**Gait trainer: ceiling-hung body-weight support over a treadmill, with a game console**

**Who and why**
- Rehabilitation clinics teach patients to walk again after a stroke or injury. Therapists now hold them up by hand.

**Patient**
- Up to 135 kg and 1.9 m tall.
- Takes up to 68 kg off the legs, within 5 kg, while the body rises and falls 100 mm at up to 0.4 m/s.
- Picks patients up from the floor, or from a wheelchair 1.5 m behind the treadmill.
- Follows a walker over 3 m at 1.2 m/s.

**Treadmill and console**
- Treadmill within 2.0 x 1.0 m; exposed belt at least 1.2 x 0.6 m; 10 km/h; step up no more than 200 mm; handrails on both sides.
- Wheeled console with PC, depth camera and a 32-inch monitor (VESA 100).

**Site**
- Two concrete ceiling beams, 4,210 mm apart face to face, undersides 2,240 mm above the floor.
- M12 anchors, at most 3 kN pull each. They must stand at least 80 mm behind the rear beam's face, and 300 mm behind the front one's.
- Stairs and lift pass nothing longer than 2.8 m.
- Two fitters lift whatever comes down for service: 50 kg at most.
- 230 V. Treadmill and console share one 16 A circuit and draw 3,100 W; the ceiling has its own circuit.

**Safety**
- No failure in the lifting drive or its brake may drop the patient.
- Without mains, staff can lower the patient at under 0.2 m/s.
- No cable loops hang into the room.
- IEC 60601-1.

**Business**
- 20 systems a year, 45,000 euro each, installed.
- We are a small welding and machine shop. No tool for any one part may cost over 3,000 euro, and two fitters build each system.

## Design

## What the loads come to

A 135 kg patient pulls 1,324 N. I count twice that for a stumble. Unloading 68 kg is 667 N on the rope. The trolley should weigh about 43 kg and the track 174 kg; both are estimates.

The worst anchor load comes with the trolley at the rear: 2 x 1,324 x 0.91 + 376 (trolley) + 898 (track) = 3.7 kN at that end.

## Choices that set the layout

| Question | Taken | Alternative | Why it loses |
|---|---|---|---|
| Even unloading | Springs whose seat a screw moves | Springs alone | ±5 kg over 100 mm means 1 N/mm at the rope, so 667 N needs about 680 mm of rope, or 340 mm of spring stroke at 2:1. The trolley is 510 long |
| | | Winch follows each step | 5,000 rpm / 80 on a 100 mm drum gives 0.33 m/s, short of 0.4 |
| Girders | Trusses of 40 x 60 x 2 tube | Closed 40 x 190 x 2 tube | About the same mass (56 against 54 kg), but it shuts in the wheels' axles |
| Track ends | Two arms each | One arm each | 3.7 kN on one anchor |
| Belt motor | Ahead of the deck, under a hood | Under the belt | 95 mm of room for a 105 mm motor |

## A track between the beams

Headroom is short, so the track hangs between the beams, its underside 6 mm below theirs. Two bolted sections keep the longest weldment at 2.52 m.

With the trolley at midspan and twice the patient's weight, each girder sees 2,344 N m. Over 130 mm between chord centres that is 18 kN, or 59 MPa of direct pull in the drilled lower chord, clear of the splice. That leaves out the wheels, which bend the chord between its nodes and twist it from 53 mm beside its centre; work both out before settling on S235. End beams, arms and wall posts are S355.

The splice bolts stand outside the girders, the nearest 40 mm from the chord's centre. Alone, they would let the pull bend the 12 mm flanges and the chords' ends. So a lug is welded under each lower chord's end, and an M12 bolt draws each pair together. It pulls 170 mm below the upper chord's centre: 2,344 N m / 0.17 m = 13.8 kN, or 164 MPa in its thread and 72 MPa in the chord's walls beside the lug. As it lies 40 mm below the lower chord's centre, it adds 66 MPa of bending to 45 MPa of pull at the first drilled holes. The lugs are 20 mm high, and the trolley's screw heads pass 6 mm below them. Proof-load this joint first.

Arms drawn up against the beams would pry at their anchors. Each front arm's end, 80 mm behind its anchor, would add 1.67 kN x 335 / 2 / 80 = 3.5 kN; each rear arm's end, 60 mm behind, 1.84 kN x 95 / 2 / 60 = 1.5 kN. So all four arms hang 6 mm clear, on ball-seated washers that let them tilt. Their ends rise by about 0.008 x 80 = 0.6 mm.

Round 25 mm rails are bolted to the girders' inner faces. The load wheels' axles stand above the lower chords and come out through the windows, so the trolley comes down without opening the track.

A sheet tray between the girders holds the energy chain, so no loops hang down. Its underside is the drive wheel's running surface.

## From drum to patient

The rope runs from the drum round a moving pulley, over a fixed one whose axle measures load, and down through a swinging guide. The moving pulley halves the stage's travel and doubles its force.

Two 21 N/mm springs stand between the screw's nut plate and the pulley's plate. The stage moves 56 mm, which is 112 mm of rope. At the rope the springs give 10.5 N/mm, so a 5 kg error is 4.7 mm of lag. They close at 76 kg; above that the stage carries the load solidly.

The rope pulls 50 mm above the screw's line and 15 mm beside it: at full patient weight 2,649 N gives 132 and 41 N m. The pulley's ball carriage is rated at 350 N m.

| Axis | Needs | Has |
|---|---|---|
| Winch | 1,324 N x 0.05 m = 66 N m | 118 N m from the 80:1 strain-wave gear; 0.31 m/s at 4,800 rpm |
| Spring stage | 2 x 667 = 1,334 N | 1,790 N from 1.27 N m on a 4 mm lead; 250 mm/s, so 0.5 m/s of rope |
| Travel | 43 kg from 1.5 m/s to rest in 190 mm: 255 N | 17.5 N m / 0.075 m = 230 N, and 330 N at its peak; a spring presses the tyre up with about 750 N |
| Belt | 0.2 x 1,324 = 265 N | 16.5 N m / 0.031 m = 530 N |

## If something fails

The winch brake falls in without power. Behind it, two sprung pawls on the drum fly out into a fixed notched ring, at an estimated 1.0 to 1.3 m/s of rope. They hold the drum if shaft or gear fails. If the brake alone fails without power, the resistor described below lets the patient sink slowly.

The stage's 3.2 N m brake holds about 5,000 N, against 2,649 N with the whole patient on the rope. A stumble doubles that to 5,298 N, so it needs a stronger brake. If the screw let go, the plates would meet their stop within 56 mm, which is 112 mm at the patient.

The catch's jerk is still open. A fall of 86 mm to 1.3 m/s and 39 mm to the next notch brings 1,324 N x 0.125 m = 166 J. The rear anchors' 2 x 3 kN allow (6,000 - 376 - 898) / 0.91 = 5,193 N on the rope, so rope and harness, whose pull grows as they stretch, must give 166 / (5,193 / 2 - 1,324) = 0.13 m. If they don't, the risers need a shock absorber.

For lowering without mains, a contactor lays a resistor across the winch motor. A held button then lifts the brake from a battery.

## A low treadmill

Rollers of 60 mm and a 24 mm deck put the footboards 180 mm above the floor. Two Z-shaped sheet sides carry deck, rear roller and feet; the front roller runs between the plates that hold the uprights. The uprights have 80 x 40 x 3 tube cores. Half a patient's weight at an arm's tip gives 662 N x 1.39 m = 920 N m, about 80 MPa at the upper bolts.

Belt stretch moves the rear roller, so the finger guard rides on its shaft and keeps its gap.

## Twenty a year without moulds

| Pieces | Material | Process, and what it asks |
|---|---|---|
| Chords, ties, arms, cores | S235, S355 tube | Sawn and welded; sleeves where bolts would crush a wall |
| Splice lugs | S235 bar | Sawn and drilled; bolted in pairs, then welded on |
| Frame sides, brackets, flanges | S235; the track's end flanges S355 | Laser cut, bent where needed |
| Skirts, hood, cabinet | DC01 sheet | Laser cut, bent or rolled |
| Trolley base plate | Aluminium | Laser cut, drilled |
| Gear housing, end plate, stage plates | Aluminium | Milled from plate in three set-ups |
| Drum, pulleys | Aluminium | Turned |
| Track wheels | Acetal | Turned |
| Trolley housing, side shells | ABS | Vacuum formed; 3° draft, open backs |
| Knee corners, screen pod | PA12 | Laser sintered, no tool |
| Deck | Plywood, phenolic faces | Routed, glued |
| Harness | Fabric, felt | Cut and sewn |

The price and the tooling limit rule out injection moulds, so large covers are formed and small curved ones sintered. The 50 kg limit settles the base plate: steel would add 8.4 kg and bring the trolley to about 51.

Motors, gears, drives, bearings, rails, ball screw, rope and buckles are bought.

## Power and leads

Two 10 mm² cores bring 48 V along the chain to a fused terminal box, beside a cable for bus and stop circuit. The leads of the treadmill's touch screen and stop button run inside an upright, monitor leads inside the console's column. An isolating transformer feeds PC and monitor. Three stop buttons each break two channels.

## Building and servicing

1. Weld and coat the sections; bolt on rails, trays and buffers.
2. Build winch, stage and travel drive on the bench; screw them under the base plate.
3. Join the track and hang it from its anchors, 6 mm clear of the beams. Lift the trolley in, then fit the load wheels' axles through the windows.
4. Connect the chain, close the housing, hang bar and harness.
5. Build treadmill and console on the floor. Proof-load everything.

For service six screws free the housing, and it slides down the rope onto the lowered bar.

## Check against the brief

| Target | Verdict |
|---|---|
| 135 kg | Drives and the winch's brake cover it, but the stage's brake falls short in a stumble; whole load path to be proof-loaded. The harness closes on waists of 800 to 1,200 mm, too little for many. So a second one comes with each system, with longer leg straps, and belt and waist strap 350 mm longer, for 1,150 to 1,550 mm; its fit is to be tried, and the model shows only the first |
| 68 kg, within 5 kg | Force met: 1,790 N against 1,334; evenness to be tested: the stage may lag by 4.7 mm of rope, or 12 ms at 0.4 m/s |
| 100 mm at 0.4 m/s | Met: 112 mm, 0.5 m/s |
| 1.9 m tall | **Missed.** 1,773 mm between belt and swivel at the top of the lift: 1.75 m at most. Hung 200 higher, with a longer rope, it takes 1.95 m. On this site the girders must rise above their arms; does the ceiling leave 200 - 6 + 190 = 384 mm between the beams? |
| Floor and wheelchair | Met: 1,885 mm of rope; reaches 1.64 m behind the treadmill, where the limit switch stops the trolley |
| 3 m at 1.2 m/s | Met: 1.5 m/s, over 3.01 m. The limit switches act 190 mm before each buffer: 3.39 - 2 x 0.19 = 3.01 m; at 220 mm only 2.95 m would be left. Stopping takes 255 N of the drive's 330 N peak, without the walker's pull on the rope; to be tested |
| Treadmill size | Met: about 1.80 x 0.88 m |
| Belt, step, speed, handrails | Met: 1.38 x 0.67 m exposed; 180 mm; 12 km/h; a rail on each side |
| Console, VESA 100 | Met: PC, depth camera, 32-inch monitor on 100 x 100 mm holes, four castors |
| Between the beams | Not shown: the track measures 4,210 mm over its posts, which leaves nothing for paint or a crooked beam. Measure the site, then weld them on closer, with play |
| Anchor places and pull | Places met: 95 and 335 mm. 1.8 kN of 3 worked, with no prying, as the arms hang clear, but without the catch's jerk; that is to be worked out, then tested |
| 2.8 m | Met: 2.52 m |
| 50 kg | 43 kg estimated; to be weighed |
| 3,100 W | 13.5 A at 230 V, within the circuit; the draw is to be measured |
| No drop | Not shown: catch to be tested, once its jerk is known |
| Lowering under 0.2 m/s | 0.09 to 0.13 estimated; to be tested |
| No hanging loops | Met: the chain lies in the tray |
| IEC 60601-1 | Load path's safety factors and leakage current to be worked out; to be tested |
| 45,000 euro | Not costed: price the parts list before release; sawn tube, bent sheet, formed covers and bought drives serve it |
| 3,000 euro a tool, two fitters | Forms not costed: ask for prices first; each track section weighs about 87 kg, so the fitters need lifting gear |

Weak spots, both open:
- If a limit switch fails, a full-speed hit puts about 24 J into each buffer and will probably bend its bracket, which must be made stiffer.
- **Missed: holding a fallen patient over the treadmill.** A patient hanging at 20° pulls the trolley along with about 480 N. That is more than the drive's peak of 330 N, so it can't hold its place. The controller board stops the belt once the rope leans by 10°, but at 10 km/h that alone comes too late. At 10° the pull is 1,324 N x tan 10° = 233 N, which the drive still holds; at 14° it is 330 N, so the trolley would give way and the rope lean no further. A bolt that takes 2 x 480 = 960 N must lock the trolley to the track while the belt runs, or the belt carries a fallen patient off the treadmill. Its place, its drive and the switch that lets the belt start have to be worked out.

Next; the model below has none of these changes yet:
1. Trolley lock: release waits for it.
2. Ceiling height from the buyer, before the track is redrawn.
3. Stronger stage brake and stiffer buffer brackets.

design.py (build123d, millimetres) builds the pieces and their assembly, and ends with product, the parts list, where each made piece names the folder of its shop programs. Its other words: bodies: what moves as one, the first standing still; joins: how the copies of a body hold; joints: a tree, each at 0 in the pose drawn; stops: copies that meet at the end of a range; couples: gears, screws, belts and cables; springs: their two ends; cables: drawn only; order: each copy with the way it comes from, and how far; show: about six seconds of the product at work; stands: false if it is held, hung or bolted down; mounted: what a wall, door or bench holds; carries: the load of its use; yearly: how many are made in a year; spec: the ratings, loads, sizes and flows of such a product; drives: what moves each axis; tools: tool points with their payload; unit: two parts of one bought reducer or screw. Part 1 of 7:

FILE: design.py
"""Body-weight support gait trainer: ceiling track, hoist trolley, spreader bar and harness, treadmill and console."""

import functools
import math

from build123d import *


RIGHT, LEFT, AHEAD, BACK, UP, DOWN = (1, 0, 0), (-1, 0, 0), (0, 1, 0), (0, -1, 0), (0, 0, 1), (0, 0, -1)
SIDES = (1, -1)  # right, left
PITCH = {3: 0.5, 4: 0.7, 5: 0.8, 6: 1, 8: 1.25, 10: 1.5, 12: 1.75}  # ISO 261, coarse
CLEAR = {3: 3.4, 4: 4.5, 5: 5.5, 6: 6.6, 8: 9, 10: 11, 12: 13.5}  # ISO 273, medium
NUTS, CLINCH_HOLE = {3: (5.5, 2.4), 4: (7, 3.2), 5: (8, 4.7), 6: (10, 5.2), 8: (13, 6.8), 10: (16, 8.4), 12: (18, 10.8)}, 5.4  # across flats and height; the hole for an M4 clinch nut
SLEEVES = {6: 10, 8: 14, 10: 16, 12: 18}  # the sleeves that keep a bolt from crushing a tube
BEARINGS = {2205: (25, 52, 18), 6201: (12, 32, 10), 6202: (15, 35, 11), 6204: (20, 47, 14), 6811: (55, 72, 9), 7001: (12, 28, 8)}  # ISO 15
PRESS, RING_PRESS, PLASTIC_PRESS = 0.03, 0.01, 0.08  # interference of a bush or pin, of a bearing's ring, and of a ring in acetal
BONDED = 0.05  # play of a shaft that is set with retaining compound
EDGE = 0.5  # lead-in chamfer
TERMINAL_T, TERMINAL_L, TERMINAL_BARREL = 0.8, 15, 4  # DIN 46234 ring terminal
SEAM, GLUE_GAP = 0.3, 0.15  # between covers
DRAFT = 3  # of the formed shells

# Track: two sections, measured from their splice and from the girders' underside
ARM_GAP = 6  # the arms hang clear of the ceiling beams, so that their ends don't pry at the anchors
SPLICE_Y, TRACK_Z = -70, 2240 - ARM_GAP  # hung so, it takes patients up to 1.75 m on the belt; for 1.95 m the site hangs it 200 higher, with a longer rope
SECTION_L = 2000
GIRDER_X, GIRDER_H = 165, 190
CHORD_W, CHORD_H, TUBE_WALL = 40, 60, 2
WINDOW_H = GIRDER_H - 2 * CHORD_H
DIAGONAL_YS = [415 + 325 * k for k in range(5)]
TIE_YS, TIE_L = (100, 750, 1400, 1850), 2 * GIRDER_X - CHORD_W
FLANGE_W, FLANGE_T, FLANGE_HOLES = 100, 12, [(x, z) for x in (20, 77) for z in (35, 155)]
FLANGE_PIN_D, FLANGE_PINS, RAIL_PIN = 10, [(20, z) for z in (75, 115)], (8, 30)  # drilled with both sections' rails on one jig
SPLICE_LUG_L, SPLICE_LUG_H = 60, 20  # the trolley's screw heads pass 6 below them
CHORD_L = SECTION_L - FLANGE_T
RAIL_D, RAIL_RISE, RAIL_FOOT_W, RAIL_FOOT_T, RAIL_ROWS = 25, 33, 55, 6, 35  # supported round rail 25
RAIL_BOLT_YS = [105 + 178 * k for k in range(11)]
RAIL_X = GIRDER_X - CHORD_W / 2 - RAIL_RISE
TRAY_W, TRAY_H, TRAY_T, TRAY_SPLICE, TRAY_SPLICE_T = 124, 50, 3, (16, 25), 6
TRAY_HANGER_W, TRAY_HANGER_T, TRAY_HANGER_Z, TRAY_HANGER_SCREWS = 60, 10, 8, (-15, 15)
TRAY_HANGER_X, TRAY_CLIP_Y = TRAY_T + (TRAY_HANGER_T - TRAY_W) / 2, 180
FLAG_Y, FLAG_Z, FLAG_L, FLAG_H, FLAG_T, FLAG_GAP = 1746, 55, 220, 50, 5, 2  # the switch opens 190 before the buffer
BEAM_W, BEAM_H, BEAM_L, BEAM_WALL = 60, 30, 420, 4
BEAM_Y = SECTION_L - BEAM_W / 2
WALL_ARM_X, WALL_ARM_L, ANCHOR_Y, SPARE_HOLE_Y, WALL_POST_Y = 180, 520, 440, 140, 75
END_FLANGE_T, POST_TIE_T, POST_TIE_X = 6, 10, 173  # ties at both chords take the arm's moment from its post into the girder
REAR_ARM_L, REAR_ANCHOR_Y = 260, 200  # the anchor stands 95 from the ceiling beam's edge
BUFFER_D, BUFFER_L, BUFFER_Z, BUFFER_BRACKET_W, BUFFER_BRACKET_T = 30, 30, 38, 34, 6
SUPPLY, SUPPLY_Y, SUPPLY_Z, SUPPLY_HOLES, SUPPLY_PLATE_T = (140, 310, 41), 420, 149, (160, 200), 4  # a 1U case, flush with the girders' top
SUPPLY_GLANDS, GLAND_L = {"mains": (8, -50), "link": (4, 45)}, 14  # each cable's diameter and x
TRAILING_D, TRAILING_GLAND_X, TRAILING_GLAND_PITCH, TRAILING_X = 7, -34, 22, -44  # two cores of 10 mm2, and one cable for bus and stop loop
CHAIN_H, CHAIN_R, CHAIN_END, CHAIN_END_WALL, CHAIN_END_SCREWS = 20, 50, (40, 36), 3, [(side * 9, 0) for side in SIDES]  # energy chain 15 x 30
CLIP_X, CLIP_T, CLIP_W = -20, 10, 14
TRACK_INLET_AT, TRACK_SIGNAL_AT, TRACK_EARTH_AT = (-50, 205), (45, 205), (-110, 205)  # they hang beside the chain's way
ANCHOR_L, ANCHOR_WASHER_T = 180, 7  # 114 of it is bonded into the ceiling beam; the washer is a ball on its seat, drawn as one
PLUG_T = 3

# Trolley: measured from the middle of its base plate's underside
TROLLEY_Y, TROLLEY_Z = 740, TRACK_Z - 40
HOUSING_W, HOUSING_L, HOUSING_H, HOUSING_RIM, HOUSING_WALL = 440, 510, 173, 7, 3.5
HOUSING_SIDE_R, HOUSING_REAR_R, HOUSING_FRONT_R = 100, 35, 75
HOUSING_SCREW_YS, HOUSING_SCREW_Z = (-130, -5, 120), -12
ROPE_D, ROPE_Y = 8, -70
EYE_CORE, EYE_PIN, EYE_SLOT = 6, 8, 7  # at the drum the rope ends in an eye of its bare core; its other end is plain, and is reeved from there
ROPE_SLOT, VENT, VENT_YS = (110, 40), (90, 6), [25 + 16 * k for k in range(7)]
NAME_PLATE_W, NAME_PLATE_T, NAME_PLATE_WRAP = 190, 1, 65
BASE_T = 8
HANGER_X, HANGER_T, HANGER_L, HANGER_H, HANGER_TOWER, HANGER_BAR = 80, 12, 430, 120, 100, 36
HANGER_SCREW_YS, LIMIT_Y, LIMIT_Z, LIMIT_L = (-200, -65, -35, 35, 65, 200), 131, 105, 35
RAIL_Z = TRACK_Z + CHORD_H / 2 - TROLLEY_Z
WHEEL_Y, WHEEL_FLANGE, WHEEL_W, WHEEL_GROOVE_R, KEEPER_GAP, AXLE_WASHER_T = 175, 5, 25, 14, 1.2, 1.5  # the wide groove takes up errors of gauge
WHEEL_ROOT, KEEPER_ROOT = 56, 40  # the load wheels' axles lie above the chord, and come out through the girder's windows
WHEEL_ZS = (RAIL_Z + (RAIL_D + WHEEL_ROOT) / 2, RAIL_Z - (RAIL_D + KEEPER_ROOT) / 2 - KEEPER_GAP)
WHEEL_SPACER_L = RAIL_X - BEARINGS[6201][2] / 2 - HANGER_X - HANGER_T / 2
CABLE_ARM_T, CABLE_ARM_YS, ARM_CLIP_Y = 6, (-203, -147), -120
CHAIN_TOP = TRACK_Z + TRAY_T + 2 * CHAIN_R - TROLLEY_Z  # the underside of the chain's upper run
CABLE_SPACER_L = CHAIN_TOP - CABLE_ARM_T - BASE_T - HANGER_H
CABLE_HOLE, CABLE_HOLE_D = (138, -55), 30  # outside the rope's sweep
BRACKET_T, BRACKET_YS, BRACKET_X, BRACKET_H = 4, (-100, 90), 196, 26

# Winch: z runs along its axis, to the right
WINCH_Y, WINCH_Z = -181, -64
GEAR_HALF, GEAR_FROM, GEAR_TO, GEAR_CORNER = 61, -42, 20, 50
SPLINE_D, SPLINE_W, SPLINE_SEAT, SPLINE_PCD, SPLINE_N = 110, 14, -20, 100, 12  # strain wave set 32
CUP_D, CUP_FLOOR, CUP_FACE, CUP_BOSS, CUP_PILOT, CUP_PCD, CUP_N, CUP_RING_T, WINCH_RATIO = 81, -2, 4, 52, 26, 40, 8, 3, 80
GEAR_BEARING_Z, MOTOR_FLANGE_T, MOTOR_FLANGE_SPIGOT, SPIGOT_PLAY, GENERATOR_HUB = 8, 8, 2.5, 0.1, 31
SERVO_80 = dict(side=80, pilot=70, pcd=90, screw=6, length=150, shaft=19, reach=35)  # 80 mm servo flange
SERVO_60 = dict(side=60, pilot=50, pcd=70, screw=5, length=119, shaft=14, reach=30)  # 60 mm servo flange
SERVO_LIP = 8
DRUM_D, DRUM_FROM, DRUM_TO, DRUM_LEAD, GROOVE_R = 100, 22, 160, 9, 4.3
GROOVE_TIP, GROOVE_ANGLE, DRUM_EDGE = 6.2, 30, 4
# The groove stores 3.66 m and two dead turns. The rope is cut to the ceiling's height: from this one, six turns let the bar down to the floor
DRUM_TURNS, DEAD_TURNS, ANCHOR_Z = 8, 2, 151
LEAD_OFF = ANCHOR_Z - DRUM_TURNS * DRUM_LEAD  # the rope leaves within 2 degrees of square while the patient stands or sits
ANCHOR_SCREW_R, ANCHOR_SCREW_L, KEY_HOLE = 35, 20, 11  # with the drum's pocket turned down, the screw comes out through the end plate
END_PLATE_Z, END_PLATE_T, END_BOSS, DRUM_FLOAT = DRUM_TO + 2, 22, 56, 0.2
# Overspeed catch: two pawls ride on the drum's end, and fly out into a fixed ring at about 1 m/s of rope, three times the winch's top speed. Lifting frees them
CATCH_T, CATCH_HALF, CATCH_CORNER_R, CATCH_TIP_R, CATCH_ROOT_R, CATCH_NOTCHES = 10, 60, 16, 47, 52, 8
CATCH_FACE, CATCH_SCREWS = DRUM_TO + CATCH_T, ((47, 39), (-47, 39), (-47, -39))
PAWL_R, PAWL_ANGLES, PAWL_T, PAWL_HUB, PAWL_NOSE, PAWL_REST = 37.5, (130, 310), 5, 16, (46, -50), (58, 1.2)  # the nose by radius and angle; the drum's collar that it rests on
PAWL_PIN_D, PAWL_PIN_SEAT, PAWL_PIN_HEAD, PAWL_PLAY = 8, 16, (12, 2), 0.2
PAWL_POST_AT, DRUM_POST_AT, SPRING_POST_D, PAWL_POST_L, DRUM_POST_L, SPRING_POST_RISE = (36, -41), (34, -80), 2, 8, 14, 8.5
PAWL_SPRING_OD, PAWL_SPRING_WIRE, PAWL_SPRING_RISE = 3.5, 0.3, 7
GUARD_W, GUARD_T, GUARD_SCREW_XS = 30, 8, (40, 140)  # leaves 2 over the rope, whose groove is 3.5 deep
GEAR_TOP_SCREWS, END_TOP_SCREWS = [(x, z) for x in (-45, 45) for z in (-12, 10)], [(x, (CATCH_FACE + END_PLATE_Z + END_PLATE_T) / 2) for x in (-40, 40)]
LOCATING_D, LOCATING_L, LOCATING_XS = 6, 16, (-25, 25)
KEEPER_AT, KEEPER_D, KEEPER_BORE, KEEPER_ROD_D, KEEPER_SEAT = (45, -45), 18, 9, 8, 10
POT_D, POT_L, POT_BUSH, POT_SHAFT, POT_REACH = 22, 20, 6, 6, 20

# Rope path and angle arm
SHEAVE_PITCH, SHEAVE_D, SHEAVE_W = 89, 99, 14
ROPE_Z = WINCH_Z + DRUM_D / 2
DROP_Y, DROP_Z = ROPE_Y + SHEAVE_PITCH / 2, ROPE_Z - SHEAVE_PITCH / 2
FORK_X, FORK_T, FORK_FROM, FORK_TO, FORK_H, FORK_SCREW_YS = 9, 10, -110, 0, 95, (-80, -18)
SWING, SWING_L, SWING_W, SWING_T, SWING_X, SWING_STOP_R, STOP_PIN_D, STOP_PIN_L = 20, 82, 40, 6, 20.2, 22, 6, 16  # the arm bears the winch's peak pull against the top stop
SWING_PIVOT, SWING_PIVOT_L, SWING_BUSH, SWING_BUSH_FLANGE = 8, 16, (10, 9.5), (15, 1)  # ISO 3547 flanged bush 8
LOAD_PIN_FLAT, CLIP_GROOVE = 9, (14.3, 1.1)  # DIN 471 on 15
GUIDE_D, GUIDE_BODY_D, GUIDE_BODY_L, GUIDE_FLAT, GUIDE_ROOF = 15, 28, 19.5, 12.5, 2
TOP_SWITCH_D, TOP_SWITCH_L, TOP_SWITCH_DROP = 8, 30, 10  # it sees the stop sleeve 8 before the sleeve meets the guide's roof
POT_BRACKET_X, POT_BRACKET_T, POT_BRACKET_HOLES, MAGNET = -37, 4, ((-56, -80), (-56, -60)), (6, 3)

# Spring stage: z runs along its screw, ahead
STAGE_X, STAGE_Z, STAGE_HALF, STAGE_LOW = 60, -64, 73, 27
GUIDE_X, GUIDE_FROM, GUIDE_L, GUIDE_PITCH, GUIDE_SECTION, GUIDE_SINK = 135, -22, 265, 60, (20, 17.5, 14.6), (9.5, 8.5)  # profile rail 20: width, height and waist
CARRIAGE_W, CARRIAGE_H, CARRIAGE_GAP, CARRIAGE_ROWS = 44, 30, 4.6, 32
NUT_CARRIAGE, SHEAVE_CARRIAGE = dict(y=48, length=77.5, pitch=36), dict(y=168, length=92.2, pitch=50)
REAR_BLOCK_Y, REAR_BLOCK_T, BLOCK_HALF, BLOCK_FOOT_TO, BLOCK_FOOT_L = -3, 68, (36, 34), 16, 55  # its foot stands between the rope's two legs
BLOCK_SCREW_GRID, BLOCK_PIN_SPAN = (30, 35), 30
BEARING_COVER, BEARING_COVER_T, BEARING_COVER_HOLES = 52, 4, 38
END_RING, END_RING_SEAT, STOP_WASHER = (44, 30, 8), 4, (20, 6.4, 3)
NUT_PLATE_T, SHEAVE_PLATE_T, SPRING_GAP, STAGE_TRAVEL = 16, 22, 74, 28
NUT_PLATE_Y = REAR_BLOCK_Y + REAR_BLOCK_T + BEARING_COVER_T + STAGE_TRAVEL + END_RING[2] - END_RING_SEAT
SHEAVE_PLATE_Y = NUT_PLATE_Y + NUT_PLATE_T + SPRING_GAP
NUT_PLATE_TOP, NUT_ARM_FROM, NUT_ARM_H, NUT_ARM_SCREW_XS, NUT_ARM_SCREW_Z = 24, 22, 25, (132, 149), -47
SPRING_X, SPRING_OD, SPRING_WIRE, SPRING_SEAT, SPRING_FREE, SPRING_COILS = 47, 43, 5, 5, 85.5, 5.5  # 21 N/mm each: they work from 3 to 76 kg on the rope
SPRING_L, TIE_BOLT_L = SPRING_GAP + 2 * SPRING_SEAT, 90
BALL_D, BALL_LEAD, BALL_NUT_D, BALL_NUT_L, BALL_FLANGE, BALL_PCD = 16, 4, 28, 40, (48, 10, 40), 38  # DIN 69051 nut 16 x 4
SHELF_T, SHELF_FROM, SHELF_TO, SHELF_SCREW_XS, SHELF_SCREW_Y = 8, 136, 216, (2, 32, 78, 102), SHEAVE_PLATE_Y + 13
MOVING_Y, ROPE_PIN_R, ROPE_PIN_AHEAD, ROPE_PIN_L, POST_COLLAR_D = 166, 54, 22, 24, 36
COUPLING_D, COUPLING_L, COUPLING_Y, COUPLING_SCREWS = 30, 34, REAR_BLOCK_Y + 11, ((15, 9), (12, 28))
SCALE_XS, HEAD_XS = (20, 32), (-14, -2)

# Travel drive
DRIVE_D, DRIVE_W, DRIVE_X, DRIVE_Y = 150, 25, -56, 150
TYRE_T, TYRE_SQUEEZE = 8, 0.4  # the rocker's spring presses the tyre on the tray with 750 N
DRIVE_Z = TRACK_Z - TROLLEY_Z - DRIVE_D / 2 + TYRE_SQUEEZE
ANGLE_BOX, ANGLE_BOX_X, ANGLE_BOX_L, ANGLE_BOX_HOLES, DRIVE_MOTOR_L = 62, -62, 70, 40, 210
ROCKER_X, ROCKER_W, ROCKER_T, ROCKER_FROM, ROCKER_TO, ROCKER_EAR = -101, 80, 4, -100, 218, 36
ROCKER_Z = DRIVE_Z - ANGLE_BOX / 2
ROCKER_TUBE, ROCKER_TUBE_TO = (60, 30), 185  # it takes the twist from the tyre, which stands beside the spring
PIVOT_X, PIVOT_Y, PIVOT_Z, PIVOT_D, PIVOT_BLOCK, PIVOT_SCREW_XS = -103, -82, -42, 10, (74, 25, 55), (-125, -101)
PRELOAD_Y, PRELOAD_OD, PRELOAD_WIRE, PRELOAD_L, PRELOAD_FREE, PRELOAD_COILS = 200, 24, 4, 40, 52, 6

# Trolley electrics
SHEET_Z, SHEET_T = -114, 2
SHEET_OUTLINE = [(-75, 30), (35, 30), (35, -115), (178, -115), (178, 185), (-20, 185), (-20, 165), (-75, 165)]
SHEET_POSTS = ((168, -105), (168, 20), (168, 175), (-45, 45))
SERVO_DRIVE, SERVO_DRIVE_XS, SERVO_DRIVE_Y = (66, 100, 28), (-40, 35, 110), 110
BOARD, BOARD_AT, BOARD_HOLES, BOARD_RISE = (100, 110, 1.6), (100, -48), (90, 100), 6
BOARD_PLUGS = {"supply": (50, -12), "height": (50, -34), "angle": (-50, 14), "load": (-50, 34), "scale": (-34, 55), "top": (-21.5, 55), "link": (26.5, 55), "drives": (-1.5, 55)}
CONVERTER, CONVERTER_AT, RESISTOR, RESISTOR_AT = (32, 74, 30), (171, -60), (24, 110, 22), (174, 95)
BATTERY, BATTERY_AT = (32, 110, 45), (-169, 60)
CONTACTOR, CONTACTOR_AT, LOWERING_RESISTOR_AT, RECEIVER, RECEIVER_AT = (35, 85, 65), (-170, -60), (-161, 178), (28, 74, 30), (-190, 172)
TERMINALS, TERMINALS_AT, SHEET_WINDOW = (44, 74, 30), (128, -55), (45, 152, 10, 54)
UNIT_HOLES = 60

# Spreader bar: measured from the top of its middle
BAR_Y, BAR_Z, BAR_T, BAR_EDGE = TROLLEY_Y + ROPE_Y, 1975, 25, 1.5
BAR_OUTLINE = [(76, 0), (198, -37), (258, -37), (258, -93), (158, -93), (70, -59)]
BAR_NOTCH, BAR_KEEPER_AT = (44, 34), (7.5, -16)
STRAP_SEAT, STRAP_TILT, HOOK_GAP = (222, -67), 13.5, 9
SWIVEL_D, SWIVEL_RISE, SWIVEL_NECK, THRUST = 12, 9, 10.5, (26, 4)  # needle thrust bearing AXK 1226 between two washers
SWIVEL_HEAD_D, SWIVEL_HEAD_H, SWIVEL_FLATS, SWIVEL_FLATS_H, SWIVEL_BORE = 28, 26, 24, 22, 8.5
BARREL_D, BARREL_L, BARREL_PLUG, BARREL_PITCH = 13.5, 28, (16, 6), 1  # barrel and cone: the load draws the cone into the rope's opened end
CONE_D, CONE_L, CONE_NOSE, CONE_PROUD = 11.5, 30, (4, 2.5), 3  # the plug keeps it home while the rope is slack
STOP_SLEEVE_D, STOP_SLEEVE_FROM, STOP_SLEEVE_TOP, STOP_COLLAR = 13, 1, 38, (18, 11)
BELL_D, BELL_R = 11.5, 12  # the rope leaves over a rounded mouth

# Harness
TORSO_W, TORSO_D, TORSO_R, TORSO_T, TORSO_Z, TORSO_H, TORSO_GAP = 360, 260, 80, 5, 1198, 195, 30
WEB_T, WAIST_Z, WAIST_H = 2, 1243, 75
BUCKLE_L, BUCKLE_BAR, BUCKLE_T, FOLD_BACK = 80, 8, 8, 65  # each strap's free tail pulls through its buckle's ladder
TONGUE_L, TONGUE_T = 200, 3  # the belt's ends close over it and over each other with hook and loop, on waists from 800 to 1200
PAD_T, PAD_H, PAD_X = 5, 68, 62
RISER_W, RISER_L, RISER_SEWN = 20, 598, 72
LEG_X, LEG_Z, LEG_TILT, LEG_L, LEG_R, LEG_W, LEG_PAD_W, LEG_PAD_FROM = 72, 1239, 7.5, 295, 115, 38, 55, 140
LEG_BUCKLE_DROP, TAB_FOLD = 92, 30

# Treadmill: the C-shaped sides. Along the upright, s runs up its rear face and d ahead, square to it
HALF_W, INNER_X, PANEL_T, DECK_Z, SKIRT_Z = 440, 365, 4, 180, 15
WEB_X = INNER_X + PANEL_T
SIDE_D, BAND, RIDGE_X, SHELL_WALL = 185, 47, 392, 3.5
KNEE_Y, KNEE_R, LEAN, ELBOW_R, ARM_Z = 1548, 50, 33, 120, 897
SIN, COS = math.sin(math.radians(LEAN)), math.cos(math.radians(LEAN))
FOOT_Y, FOOT_Z = KNEE_Y + KNEE_R * COS, DECK_Z + KNEE_R + KNEE_R * SIN
ELBOW_S = (ARM_Z - FOOT_Z - ELBOW_R * (1 - SIN)) / COS
TIP_Y, TIP_SLOPE, TIP_R, TIP_EDGE_R = 165, 44, 60, 2.5
CORE_W, CORE_H, CORE_WALL, CORE_D, CORE_FROM, CORE_TIP_Y = 80, 40, 3, 48, -70, 260
CORE_S = (ARM_Z + CORE_D - FOOT_Z - CORE_D * SIN) / COS
CORE_Y = FOOT_Y + CORE_D * COS - CORE_S * SIN
CORE_BOLT_SS, LUG_W, LUG_T, CORNER_SCREWS = (-55, -15, 85, 130), 90, 6, ((1660, 85), (1735, 200))
CORE_PIN_D, CORE_PIN_L, CORE_PIN_AT = 12, 50, ((-25, -55), (25, 130))  # they keep the bolted joint from slipping under the arm's load
LOOP_X, LOOP_D, LOOP_WALL, LOOP_R, LOOP_TOP, LOOP_LOW, LOOP_REAR_Y, LOOP_FRONT_Y = 315, 22, 2, 55, 1030, 805, 292, 1004
LOOP_POST_D = 18
LOOP_POSTS = [(185, LOOP_TOP - (LOOP_REAR_Y - 185) * math.tan(math.radians(TIP_SLOPE))), (330, LOOP_TOP), (940, LOOP_TOP)]
CROSS_FROM, CROSS_TO, CROSS_T, CROSS_END_T, CROSS_BOLT_SS, CROSS_LID_XS, LEAD_D = 671, 740, 2, 8, (690, 721), (-300, 0, 300), 118
POD_W, POD_WALL, POD_OUTLINE = 316, 3, [(70, 0), (180, 0), (281, 27), (274, 60), (62, 20)]
POD_SCREWS = [(d, x) for d in (95, 160) for x in (-140, 140)]
SCREEN, STOP_AT = (284, 190, 8), (90, -260)
HOOD_Y, HOOD_CREASE, HOOD_NOSE, HOOD_SEAM, COVER_T, COVER_WRAP = 1405, 165, 130, 90, 1.5, 95
HOOD_HALF, HOOD_GAP = INNER_X - SEAM, 1.5  # it lifts out between the uprights
COVER_SCREWS, HOOD_SCREWS = [(s, x) for s in (15, 72) for x in (-30, 345, -345)], [(108, x) for x in (-345, -30, 345)]

# Treadmill: base
FOOTBOARD_FROM, FOOTBOARD_TO, FOOTBOARD_T, FOOTBOARD_SCREW_X = 340, 436, 3, 422
FOOTBOARD_SCREW_YS = [105 + 350 * k for k in range(5)]
UNDERCUT, CAP_FROM, CAP_T, ADJUSTER_X = 115, 363, 4, 417
BAND_Z = DECK_Z - BAND
KEEL_X = HALF_W - (HALF_W - RIDGE_X) * (BAND_Z - SKIRT_Z) / (SIDE_D - BAND)
FRAME_T, FRAME_IN, FRAME_OUT, CHEEK_T, CHEEK_Z = 4, 300, 432, 8, 26
FRAME_TOP, FRAME_LOW = DECK_Z - FOOTBOARD_T - COVER_T, SKIRT_Z + COVER_T + FRAME_T
CHEEK_X = WEB_X - CHEEK_T
CROSS_TUBE_YS, CROSS_TUBE_L = (190, 730, 1270), 728
FOOT_X, FOOT_YS, SKIRT_SCREW_X, SKIRT_SCREW_YS, REAR_SCREW_Y = 318, (260, 1480), 348, (400, 900, 1420), 145
PAN_FROM, PAN_TO, PAN_SCREW_YS, FOOT_D = REAR_SCREW_Y + 20.5, 1648, (300, 650, 1100, 1530), 40
CUSHION_X, CUSHION_YS, CUSHION_D, CUSHION_H, TAB_T = 346, (260, 800, 1340), 25, 20, 6
BELT_W, BELT_T, BELT_Z, ROLLER_YS = 670, 2, 176, (60, 1660)  # the front roller lies so far ahead that the ribbed belt clears the hood's knee
ROLLER_D, ROLLER_BORE, ROLLER_L, SHAFT_D, SHAFT_EDGE, REAR_SHAFT_L, TAKE_UP = 60, 50.3, 716, 25, 0.3, 860, 30  # the new belt lies slack from 7 ahead of this place, so it has 22 of pull
ROLLER_Z = BELT_Z - BELT_T - ROLLER_D / 2
SPACER_D, SPACER_BORE, END_FLOAT = 32, 26, 0.2
NIP_T, NIP_W, NIP_GAP, NIP_EYE, NIP_WASHER_T = 3, 21, 3, 38, 1.5  # the guard rides on the rear shaft, so it keeps under 4 from the belt through the whole take-up
DECK_T, DECK_W, DECK_FROM, DECK_TO = 24, 718, 112, 1550
DECK_FACE_T, DECK_FACE_HOLE = 0.5, 14  # phenolic on both sides, and waxed: the belt slides with a friction of about 0.2
DECK_LOW = BELT_Z - BELT_T - DECK_T - 2 * DECK_FACE_T
PULLEY_D, PINION_D, PULLEY_W, RIBS, RIB_PITCH, RIB_H = 100, 30, 20, 6, 2.34, 2  # ISO 9982 PJ
FLYWHEEL_D, FLYWHEEL_W, FLYWHEEL_HUB, FLYWHEEL_HUB_L = 130, 30, 37, 12
MOTOR_D, MOTOR_L, MOTOR_SHAFT, MOTOR_X = 105, 250, 17, -288
MOTOR_AT, MOTOR_HOLES = (80, 63), [(s, x) for s in (-25, 25) for x in (60, 180)]
STANDOFF_L, MOTOR_PLATE_T, MOTOR_PLATE_FROM, MOTOR_PLATE_TO = 30, 4, -25, 122
MOTOR_PLATE_D = SIDE_D - COVER_T - STANDOFF_L - MOTOR_PLATE_T
CONTROLLER, CONTROLLER_AT, FILTER, FILTER_AT = (100, 150, 55), (60, 95), (80, 45, 35), (60, 225)
INLET, INLET_EARS, INLET_AT, EARTH_AT, COVER_EARTH_AT, HOOD_EARTH_AT = (30, 48, 28), 40, (45, 295), (110, 308), (45, 225), (108, 200)  # IEC 60320 C20
SIGNAL_AT, SIGNAL_L, SIGNAL_HOLE, SIDE_HOLE = (45, 10), 14, 14, 20  # IEC 61076-2-101 M12

# Console: measured from the floor under its middle
CONSOLE_X, CONSOLE_Y = -75, 2290
CASTOR_H, CASTOR_X, CASTOR_Y, LEG_SIDE, LEG_LENGTH, BASE_TIE_Y = 100, 265, 260, 60, 600, 100
CABINET_W, CABINET_D, CABINET_R, CABINET_T, CABINET_TOP, FLOOR_T, ROOF_T = 550, 300, 25, 1.5, 826, 4, 6
CAP_H, CAP_WALL, CAP_R, CAP_ROOM = 104, 3, 11, 8
ROOF_WINDOW = (120, 245, -95, 120)  # each side of pedestal and column
CABINET_Z = CASTOR_H + LEG_SIDE + CAP_WALL
CAP_TOP = CABINET_TOP + CAP_WALL
FLOOR_BOLTS = [(x, y) for x in (-200, 200) for y in (-BASE_TIE_Y, BASE_TIE_Y)]
DOOR_HALF, DOOR_FROM, DOOR_TO, DOOR_T, DOOR_GAP, HINGE_ZS = 233, 270, 720, CABINET_T, 2, (350, 640)
DOOR_STOP, DOOR_STOP_Z, DOOR_EARTH_AT, LATCH_L = (26, 60, 3), 560, (215, 310), 14
LATCH_AT, LAMP_AT, BUTTON_AT, PANEL_HOLE = (-210, 465), (-12, 645), (52, 645), 22.3  # IEC 60947-5-1
CONSOLE_STOP_AT, LOWERING_AT = (-70, 660), (70, 660)  # in the left wall
DESK_W, DESK_FROM, DESK_TO, DESK_T, DESK_Z, DESK_R = 600, -175, 90, 18, 942, 70
PEDESTAL_YS, PEDESTAL_LOW, PEDESTAL_HIGH, PEDESTAL_LIP, PEDESTAL_T = (-85, 25), 110, 240, 30, 2
PEDESTAL_SCREW_X, DESK_SCREW_X = 70, 200
COLUMN_Y, COLUMN_LEAN, COLUMN_L, COLUMN_LOW, COLUMN_HIGH, COLUMN_T = 105, 6, 680, 76, 164, 2
COLUMN_FOOT, COLUMN_FOOT_HOLES = (150, 60, 6), (120, 36)
MAST_W, MAST_D, MAST_FROM, MAST_TOP = 80, 30, 590, 1895
MONITOR, MONITOR_Y, MONITOR_Z, VESA, VESA_T = (720, 425, 45), -25, 1638, 100, 3  # VESA 100
MONITOR_KEY = (198, 228)  # its power key, under the lower edge
SHELF, SHELF_LIP, SHELF_Y, CAMERA, CAMERA_Y = (100, 80, 3), 18, -15, (249, 67, 66), -20
TRIPOD_D, TRIPOD_PITCH, TRIPOD_L = 6.35, 1.27, 9.5  # ISO 1222, 1/4-20 UNC
LEAD_HOLE, KEYBOARD_HOLE = 30, 20  # they pass moulded plugs, and their bushes are split
COMPUTER_HOLES, CONSOLE_EARTH_ATS = (60, 120), ((-200, 30), (220, -40))
KEYBOARD, KEYBOARD_AT, MOUSE, MOUSE_AT = (440, 135, 14), (-15, -75), (62, 110, 36), (252, -55)
HANDSET, HANDSET_AT = (46, 80, 24), (195, 45)  # the therapist carries it: stop, and lowering while its key is held
TRANSFORMER, TRANSFORMER_AT, COMPUTER, COMPUTER_AT = (150, 70), (-85, 0), (95, 250, 300), (135, 0)
FAN_SIDE, FAN_HOLES, FAN_AT, AIR_AT, SOCKET_ATS = 120, 105, (100, 620), (-120, 400), ((-190, 320), (-130, 320))
SIGNAL_ATS, MONITOR_LEAD, KEYBOARD_LEAD = ((-70, 320), (-30, 320)), 700, 139


# ---------------------------------------------------------------- features that many pieces share

def sin(degrees):
    return math.sin(math.radians(degrees))


def cos(degrees):
    return math.cos(math.radians(degrees))


def tan(degrees):
    return math.tan(math.radians(degrees))


def polar(r, degrees):
    return r * cos(degrees), r * sin(degrees)


def corner_angle(a, b, opposite):
    """The angle between the sides a and b of a triangle."""
    return math.degrees(math.acos((a ** 2 + b ** 2 - opposite ** 2) / (2 * a * b)))


def at(x, y, z, axis=UP, across=None):
    """A place whose z points along axis, and whose x along across."""
    return Location(Plane((x, y, z), x_dir=across or (AHEAD if abs(axis[0]) > 0.9 else RIGHT), z_dir=axis))


def on(points, z, axis=UP):
    return [at(x, y, z, axis) for x, y in points]


def ring(pcd, count, start=0):
    return [(pcd / 2 * cos(start + 360 * k / count), pcd / 2 * sin(start + 360 * k / count)) for k in range(count)]


def grid(width, depth, x=0, y=0):
    return [(x + i * width / 2, y + j * depth / 2) for i in SIDES for j in SIDES]


def to_side(d, s):
    """y and z of a point that is measured along the upright."""
    return FOOT_Y + d * COS - s * SIN, FOOT_Z + d * SIN + s * COS


def to_upright(y, z):
    return (y - FOOT_Y) * COS + (z - FOOT_Z) * SIN, (z - FOOT_Z) * COS - (y - FOOT_Y) * SIN


def block(x0, x1, y0, y1, z0, z1, mode=Mode.ADD):
    with Locations(((x0 + x1) / 2, (y0 + y1) / 2, (z0 + z1) / 2)):
        Box(abs(x1 - x0), abs(y1 - y0), abs(z1 - z0), mode=mode)


def disc(d, z0, z1, x=0, y=0, mode=Mode.ADD):
    with Locations((x, y, (z0 + z1) / 2)):
        Cylinder(d / 2, abs(z1 - z0), mode=mode)


def drill(d, depth, places):
    """Holes that enter at each place, against its z."""
    with Locations(*places):
        Cylinder(d / 2, depth, align=(Align.CENTER, Align.CENTER, Align.MAX), mode=Mode.SUBTRACT)


def tap(d, depth, places):
    """Blind threads; the tap drill goes two pitches further."""
    drill(d, depth, places)
    drill(round(d - PITCH[d], 1), depth + 2 * PITCH[d], places)


def countersink(d, places):
    with Locations(*places):
        Cone(CLEAR[d] / 2, 1.12 * d, 1.12 * d - CLEAR[d] / 2, align=(Align.CENTER, Align.CENTER, Align.MAX), mode=Mode.SUBTRACT)


def bore_seat(d, depth, places):
    """Bores with a lead-in chamfer."""
    drill(d, depth, places)
    with Locations(*places):
        Cone(d / 2, d / 2 + EDGE, EDGE, align=(Align.CENTER, Align.CENTER, Align.MAX), mode=Mode.SUBTRACT)


def outline(corners, radius=0, plane=Plane.XY):
    """A sketch through corners, rounded by one radius or by one for each."""
    with BuildSketch() as sketch:
        turn = sum(a[0] * b[1] - a[1] * b[0] for a, b in zip(corners, corners[1:] + corners[:1]))
        Polygon(*corners[::1 if turn > 0 else -1], align=None)
        for corner, r in zip(corners, radius if isinstance(radius, (list, tuple)) else [radius] * len(corners)):
            if r:
                fillet(sketch.vertices().sort_by_distance(corner)[0], r)
    return placed(sketch.sketch, plane)


def placed(sketch, plane):
    return Sketch(sketch.moved(Location(plane)).faces())


def rectangle(x0, x1, y0, y1, radius=0, plane=Plane.XY):
    return outline([(x0, y0), (x1, y0), (x1, y1), (x0, y1)], radius, plane)


def strip(corners, t, radius, plane=Plane.XY):
    """The section of a bent sheet: one face runs through corners, and the metal lies to its left. radius: inside each bend."""
    ways = [(Vector(b) - Vector(a)).normalized() for a, b in zip(corners, corners[1:])]
    lefts = [Vector(-way.Y, way.X) for way in ways]
    other = [Vector(c) + (a + b) * (t / (1 + a.dot(b))) for c, a, b in zip(corners, lefts[:1] + lefts, lefts + lefts[-1:])]
    radii = radius if isinstance(radius, tuple) else [radius] * (len(corners) - 2)
    outside = [a.cross(b).Z > 0 for a, b in zip(ways, ways[1:])]
    near = [0, *(r + t * o for r, o in zip(radii, outside)), 0]
    far = [0, *(r + t * (not o) for r, o in zip(radii, outside)), 0]
    return outline([*corners, *((p.X, p.Y) for p in other[::-1])], near + far[::-1], plane)


def half_section(corners, edge=EDGE):
    """What a turned piece revolves: (diameter, z) corners, out along its foot and back along its top; outer corners are chamfered."""
    points, broken = [Vector(d / 2, z) for d, z in corners], []
    for a, b, c in zip(points[-1:] + points, points, points[1:] + points[:1]):
        u, v = (b - a).normalized(), (c - b).normalized()
        square = u.cross(v).Z > 0.99 and b.X > 0 and min((b - a).length, (c - b).length) > 2.5 * edge > 0
        broken += [b - u * edge, b + v * edge] if square else [b]
    return outline([(p.X, p.Y) for p in broken], plane=Plane.XZ)


def box_tube(w, h, length, wall=TUBE_WALL, start=0, end=0):
    """EN 10219 tube along z, w across x; start and end are its mitres."""
    with BuildPart() as tube:
        with BuildSketch(Plane.XY.offset(-w)):
            RectangleRounded(w, h, 2 * wall)
            RectangleRounded(w - 2 * wall, h - 2 * wall, wall, mode=Mode.SUBTRACT)
        extrude(amount=length + 2 * w)
        split(bisect_by=Plane((0, 0, 0), z_dir=(-sin(start), 0, cos(start))), keep=Keep.TOP)
        split(bisect_by=Plane((0, 0, length), z_dir=(-sin(end), 0, cos(end))), keep=Keep.BOTTOM)
    return tube.part


def sleeved_holes(d, across, places):
    """Holes for bolts through a tube; each takes a sleeve from its mouth to the far wall."""
    drill(CLEAR[d], across, places)
    drill(SLEEVES[d] + 0.2, across / 2, places)


def sleeve(outside, bore, length, edge=0.0):
    with BuildPart() as piece:
        revolve(half_section([(bore, 0), (outside, 0), (outside, length), (bore, length)], edge), Axis.Z)
    return piece.part


def plate(sketch, t, holes=()):
    """A flat piece on z = 0; holes: (diameter, points)."""
    with BuildPart() as piece:
        extrude(sketch, t, dir=UP)
        for d, points in holes:
            drill(d, t, on(points, t))
    return piece.part


def creases(part):
    """The edges at which two faces meet at an angle."""
    pairs = [(edge, [face for face in part.faces() if edge in face.edges()]) for edge in part.edges()]
    return [edge for edge, faces in pairs if len(faces) == 2 and faces[0].normal_at(edge @ 0.5).get_angle(faces[1].normal_at(edge @ 0.5)) > 1]


def mirrored(part, plane):
    with BuildPart() as piece:
        add(mirror(part, plane, mode=Mode.PRIVATE))
    return piece.part


# ---------------------------------------------------------------- standard parts

def hex_socket(af, top, depth):
    extrude(outline(ring(af / cos(30), 6), plane=Plane.XY.offset(top)), depth, dir=DOWN, mode=Mode.SUBTRACT)


@functools.cache
def cap_screw(d, length):  # ISO 4762
    head, key = {3: (5.5, 2.5), 4: (7, 3), 5: (8.5, 4), 6: (10, 5), 8: (13, 6), 10: (16, 8), 12: (18, 10)}[d]
    with BuildPart() as screw:
        revolve(half_section([(0, -length), (d, -length), (d, 0), (head, 0), (head, 0.9 * d), (head - 0.2 * d, d), (0, d)], 0), Axis.Z)
        hex_socket(key, d, 0.55 * d)
    return screw.part


@functools.cache
def button_screw(d, length):  # ISO 7380
    head, key = {3: (5.7, 2), 4: (7.6, 2.5), 5: (9.5, 3), 6: (10.5, 4), 8: (14, 5)}[d]
    with BuildPart() as screw:
        with BuildSketch(Plane.XZ):
            with BuildLine():
                Polyline((0.4 * d, 0.55 * d), (0, 0.55 * d), (0, -length), (d / 2, -length), (d / 2, 0), (head / 2, 0), (head / 2, 0.08 * d))
                RadiusArc((head / 2, 0.08 * d), (0.4 * d, 0.55 * d), -1.1 * d)
            make_face()
        revolve(axis=Axis.Z)
        hex_socket(key, 0.55 * d, 0.35 * d)
    return screw.part


@functools.cache
def sunk_screw(d, length):  # ISO 10642
    with BuildPart() as screw:
        revolve(half_section([(0, -length), (d, -length), (d, -0.62 * d), (2.24 * d, 0), (0, 0)], 0), Axis.Z)
        hex_socket(2 * d / 3, 0, 0.4 * d)
    return screw.part


@functools.cache
def tapping_screw(d, length):  # ISO 7049
    with BuildPart() as screw:
        revolve(half_section([(0, -length), (d, -length), (d, 0), (1.9 * d, 0), (1.9 * d, 0.4 * d), (1.3 * d, 0.72 * d), (0, 0.72 * d)], 0), Axis.Z)
        block(-d / 2, d / 2, -0.4, 0.4, 0.3 * d, d, Mode.SUBTRACT)
        block(-0.4, 0.4, -d / 2, d / 2, 0.3 * d, d, Mode.SUBTRACT)
    return screw.part


@functools.cache
def shoulder_screw(d, length, thread, reach):  # ISO 7379
    with BuildPart() as screw:
        revolve(half_section([(0, -length - reach), (thread, -length - reach), (thread, -length), (d, -length), (d, 0), (1.6 * d, 0), (1.6 * d, 0.7 * d), (0, 0.7 * d)], 0), Axis.Z)
        hex_socket(d / 2, 0.7 * d, 0.4 * d)
    return screw.part


@functools.cache
def hexagon(af, height, bore):
    return plate(outline(ring(af / cos(30), 6)), height, [(bore, [(0, 0)])])


def nut(d):  # ISO 4032
    return hexagon(*NUTS[d], d)


@functools.cache
def lock_nut(d):  # ISO 10511
    af, height = NUTS[d]
    top = height + max(0.3 * d, 1.8)
    with BuildPart() as piece:
        add(nut(d))
        revolve(half_section([(d, height), (0.94 * af, height), (0.8 * af, top), (d, top)], 0), Axis.Z)
    return piece.part


def clinch_nut():
    with BuildPart() as piece:
        revolve(half_section([(4, -0.9), (CLINCH_HOLE, -0.9), (CLINCH_HOLE, 0), (7.9, 0), (7.9, 2), (4, 2)], 0), Axis.Z)
    return piece.part


def spring_pin(d, length):  # ISO 8752, as it sits in its hole
    with BuildPart() as piece:
        add(sleeve(d + PRESS, 0.6 * d, length, 0.3))
        block(0, d, -0.3, 0.3, 0, length, Mode.SUBTRACT)
    return piece.part


def bolt_sleeve(d, across, wall=TUBE_WALL):
    with BuildPart() as piece:
        disc(SLEEVES[d], wall - across, 0)
        drill(CLEAR[d], across, [at(0, 0, 0)])
    return piece.part


def cable_bush(hole, length):
    with BuildPart() as bush:
        revolve(half_section([(hole - 3, -length), (hole + 0.08, -length), (hole + 0.08, 0), (hole + 4, 0), (hole + 4, 1.5), (hole - 3, 1.5)], 0.3), Axis.Z)
    return bush.part


def make_earth_terminal():
    with BuildPart() as terminal:
        disc(8, 0, TERMINAL_T)
        block(0, TERMINAL_L - 5, -1.7, 1.7, 0, TERMINAL_T)
        with BuildSketch(Plane.YZ.offset(TERMINAL_L)):
            with Locations((0, TERMINAL_BARREL / 2 + 0.1)):
                Circle(TERMINAL_BARREL / 2)
        extrude(amount=-8)
        drill(4.3, TERMINAL_T, [at(0, 0, TERMINAL_T)])
    return terminal.part


def pin(d, length, edge=0.0):
    with BuildPart() as piece:
        revolve(half_section([(0, 0), (d, 0), (d, length), (0, length)], edge), Axis.Z)
    return piece.part


def set_screw(d, length):  # ISO 4026
    with BuildPart() as screw:
        disc(d, -length, 0)
        hex_socket(d / 2, 0, length / 2)
    return screw.part


def housing_seat(number):
    return BEARINGS[number][1] - RING_PRESS


def race(number):
    bore, outside, _ = BEARINGS[number]
    return bore + 0.32 * (outside - bore)


@functools.cache
def inner_ring(number):
    return sleeve(race(number), BEARINGS[number][0], BEARINGS[number][2], EDGE)


@functools.cache
def outer_ring(number):
    return sleeve(BEARINGS[number][1], race(number) + 0.2, BEARINGS[number][2], EDGE)


def circlip_groove(z):
    add(Pos(0, 0, z) * sleeve(20, *CLIP_GROOVE), mode=Mode.SUBTRACT)


def make_circlip():  # DIN 471
    groove = CLIP_GROOVE[0]
    with BuildPart() as clip:
        with BuildSketch():
            with Locations((0, 0.4)):
                Circle(groove / 2 + 1.8)
            Rectangle(10, groove / 2 + 3.2, align=(Align.CENTER, Align.MAX))
            Circle(groove / 2, mode=Mode.SUBTRACT)
            Rectangle(3.3, groove, align=(Align.CENTER, Align.MAX), mode=Mode.SUBTRACT)
            with Locations(*[(side * 3.3, -groove / 2 - 1.4) for side in SIDES]):
                Circle(0.85, mode=Mode.SUBTRACT)  # for the pliers
        extrude(amount=1)
    return clip.part


@functools.cache
def tube_plug(w, h, wall=TUBE_WALL):
    x, y = w / 2 - wall, h / 2 - wall
    with BuildPart() as plug:
        extrude(rectangle(-w / 2, w / 2, -h / 2, h / 2, 2 * wall), PLUG_T, dir=UP)
        extrude(rectangle(-x, x, -y, y, wall), 12, dir=DOWN)
        block(2 - x, x - 2, 2 - y, y - 2, -12, 0, Mode.SUBTRACT)
    return plug.part


UNIT_SCREWS = [(0, UNIT_HOLES / 2), (0, -UNIT_HOLES / 2)]


@functools.cache
def cased_unit(size, holes=tuple(UNIT_SCREWS), fins=0):
    """A bought electrical unit that stands on z = 0, with M4 threads in its foot."""
    w, d, h = size
    with BuildPart() as unit:
        extrude(rectangle(-w / 2, w / 2, -d / 2, d / 2, 3), h, dir=UP)
        for k in range(fins):
            x = (k - (fins - 1) / 2) * w / (fins + 1)
            block(x - 1.5, x + 1.5, 15 - d / 2, d / 2 - 15, h - 4, h, Mode.SUBTRACT)
        if holes:
            drill(4, 10, on(holes, 0, DOWN))
    return unit.part


def keyway(shaft, key, z0, z1, mode=Mode.SUBTRACT):  # DIN 6885
    block(0, shaft / 2 + 0.4 * key, -key / 2, key / 2, z0, z1, mode)

def servo_case(side, pilot, pcd, screw, length, shaft, reach):
    """The flange lies on z = 0 and the shaft points up."""
    half, relief, cap = side / 2, 0.17 * side + 1, 0.2 * length
    with BuildPart() as case:
        block(-half, half, -half, half, cap - length, 0)
        for x, y in grid(side, side):
            block(x - relief, x + relief, y - relief, y + relief, -length, -SERVO_LIP, Mode.SUBTRACT)
        disc(0.82 * side, -length, cap - length)  # brake and encoder
        disc(pilot, 0, 3)
        drill(CLEAR[screw], SERVO_LIP, on(ring(pcd, 4, 45), 0))
        disc(shaft + 0.1, -20, 3, mode=Mode.SUBTRACT)
    return case.part


def keyed_shaft(d, key, start, reach, key_l):
    with BuildPart() as shaft:
        disc(d, start, reach)
        keyway(d, key, reach - key_l, reach, Mode.ADD)
    return shaft.part


def make_potentiometer():
    with BuildPart() as pot:
        disc(POT_D, -POT_L, 0)
        disc(10, 0, POT_BUSH)
        disc(POT_SHAFT + 0.1, -10, POT_BUSH, mode=Mode.SUBTRACT)
    return pot.part


def make_potentiometer_shaft():
    with BuildPart() as shaft:
        disc(POT_SHAFT, -10, POT_REACH)
    return shaft.part


def make_angle_sensor():
    with BuildPart() as sensor:
        disc(POT_D, -POT_L, 0)
        disc(10, 0, POT_BUSH)
    return sensor.part


def barrel_sensor(d, length):
    with BuildPart() as sensor:
        disc(d, -length, 0)
    return sensor.part


# ---------------------------------------------------------------- track

RAIL_HOLES = [(row * RAIL_ROWS / 2, y) for y in RAIL_BOLT_YS for row in SIDES]
TRACK_INLET_SCREWS = [(TRACK_INLET_AT[0] + side * INLET_EARS / 2, TRACK_INLET_AT[1]) for side in SIDES]


def make_lower_chord():
    with BuildPart() as chord:
        add(box_tube(CHORD_W, CHORD_H, CHORD_L))
        sleeved_holes(6, CHORD_W, [at(CHORD_W / 2, row, y - FLANGE_T, RIGHT) for row, y in RAIL_HOLES])
    return chord.part


def make_upper_chord():
    return box_tube(CHORD_W, CHORD_H, CHORD_L)


def make_diagonal():
    return box_tube(CHORD_H, CHORD_W, WINDOW_H / sin(45), start=45, end=45)


def make_girder_post():
    return box_tube(CHORD_W, CHORD_H, WINDOW_H)


def make_tie():
    with BuildPart() as tie:
        add(box_tube(CHORD_H, CHORD_W, TIE_L))
        screws = [at(y, CHORD_W / 2, TIE_L / 2 + TRAY_HANGER_X, AHEAD) for y in TRAY_HANGER_SCREWS]
        drill(CLEAR[6], CHORD_W, screws)
        drill(13, CHORD_W / 2, screws)  # the heads go through the upper wall, so that nothing stands above the girders
    return tie.part


def make_splice_flange():
    """It closes the ends of both chords, and is welded to all their walls and to the post between them."""
    return plate(rectangle(-CHORD_W, FLANGE_W, 0, GIRDER_H, (0, 12, 12, 0)), FLANGE_T, [(CLEAR[12], FLANGE_HOLES), (FLANGE_PIN_D, FLANGE_PINS)])


def make_splice_lug():
    """It is welded under a lower chord's end, and a bolt draws it to its neighbour, so that the chords' pull doesn't bend the flanges."""
    with BuildPart() as lug:
        block(-CHORD_W / 2, CHORD_W / 2, 0, SPLICE_LUG_L, -SPLICE_LUG_H, 0)
        drill(CLEAR[12], SPLICE_LUG_L, [at(0, SPLICE_LUG_L, -SPLICE_LUG_H / 2, AHEAD)])
    return lug.part


def make_tray():
    half = TRAY_W / 2
    with BuildPart() as tray:
        extrude(strip([(-half, TRAY_H), (-half, 0), (half, 0), (half, TRAY_H)], TRAY_T, TRAY_T, Plane.XZ), SECTION_L, dir=AHEAD)
        drill(CLEAR[6], TRAY_T, on([(side * TRAY_SPLICE[0], TRAY_SPLICE[1]) for side in SIDES], TRAY_T))
        drill(CLEAR[5], TRAY_T, on([(0, TRAY_CLIP_Y)], TRAY_T))
    return tray.part


def make_tray_splice():
    x, y = TRAY_SPLICE
    return plate(rectangle(-x - 15, x + 15, -y - 15, y + 15, 5), TRAY_SPLICE_T, [(6, grid(2 * x, 2 * y)), (4, CHAIN_END_SCREWS)])


def make_tray_hanger():
    top, t = GIRDER_H - CHORD_W, TRAY_HANGER_T
    with BuildPart() as hanger:
        extrude(rectangle(-TRAY_HANGER_W / 2, TRAY_HANGER_W / 2, TRAY_HANGER_Z, top, (4, 4, 0, 0)), t / 2, both=True)
        tap(6, 17, [at(y, top, 0, AHEAD) for y in TRAY_HANGER_SCREWS])
    return hanger.part


def make_limit_flag():
    return plate(rectangle(-FLAG_L / 2, FLAG_L / 2, -FLAG_H / 2, FLAG_H / 2, 3), FLAG_T)


def make_end_beam():
    with BuildPart() as beam:
        add(box_tube(BEAM_W, BEAM_H, BEAM_L, BEAM_WALL))
        sleeved_holes(10, BEAM_H, [at(0, BEAM_H / 2, BEAM_L / 2 + side * HANGER_X, AHEAD) for side in SIDES])
        drill(CLEAR[10], BEAM_H, [at(0, BEAM_H / 2, BEAM_L / 2, AHEAD)])
    return beam.part


def mounting_arm(length, anchor_y):
    with BuildPart() as arm:
        add(box_tube(BEAM_W, BEAM_H, length, BEAM_WALL))
        sleeved_holes(12, BEAM_H, [at(0, BEAM_H / 2, anchor_y, AHEAD)])
    return arm.part


def make_wall_arm():
    with BuildPart() as arm:
        add(mounting_arm(WALL_ARM_L, ANCHOR_Y))
        drill(CLEAR[12], BEAM_H, [at(0, BEAM_H / 2, SPARE_HOLE_Y, AHEAD)])
    return arm.part


def make_rear_arm():
    return mounting_arm(REAR_ARM_L, REAR_ANCHOR_Y)


def make_wall_post():
    return box_tube(CHORD_W, CHORD_H, GIRDER_H, BEAM_WALL)


def make_end_flange():
    """It closes both chords, and is welded to all their walls and to the girder's last post."""
    return plate(rectangle(-CHORD_W / 2, CHORD_W / 2, 0, GIRDER_H, (0, 0, 2 * TUBE_WALL, 2 * TUBE_WALL)), END_FLANGE_T)


def make_post_tie():
    return plate(rectangle(END_FLANGE_T, WALL_POST_Y - CHORD_H / 2, 0, CHORD_H), POST_TIE_T)


def make_supply_plate():
    (x, y), (w, h, _) = TRACK_INLET_AT, INLET
    holes = [(4, [*grid(*SUPPLY_HOLES), TRACK_EARTH_AT]), (3, TRACK_INLET_SCREWS), (12.3, [TRACK_SIGNAL_AT])]
    with BuildPart() as piece:
        add(plate(rectangle(-TIE_L / 2, TIE_L / 2, -SUPPLY[1] / 2, y + h / 2 + 12, 5), SUPPLY_PLATE_T, holes))
        block(x - (w + EDGE) / 2, x + (w + EDGE) / 2, y - (h + EDGE) / 2, y + (h + EDGE) / 2, 0, SUPPLY_PLATE_T, Mode.SUBTRACT)
    return piece.part
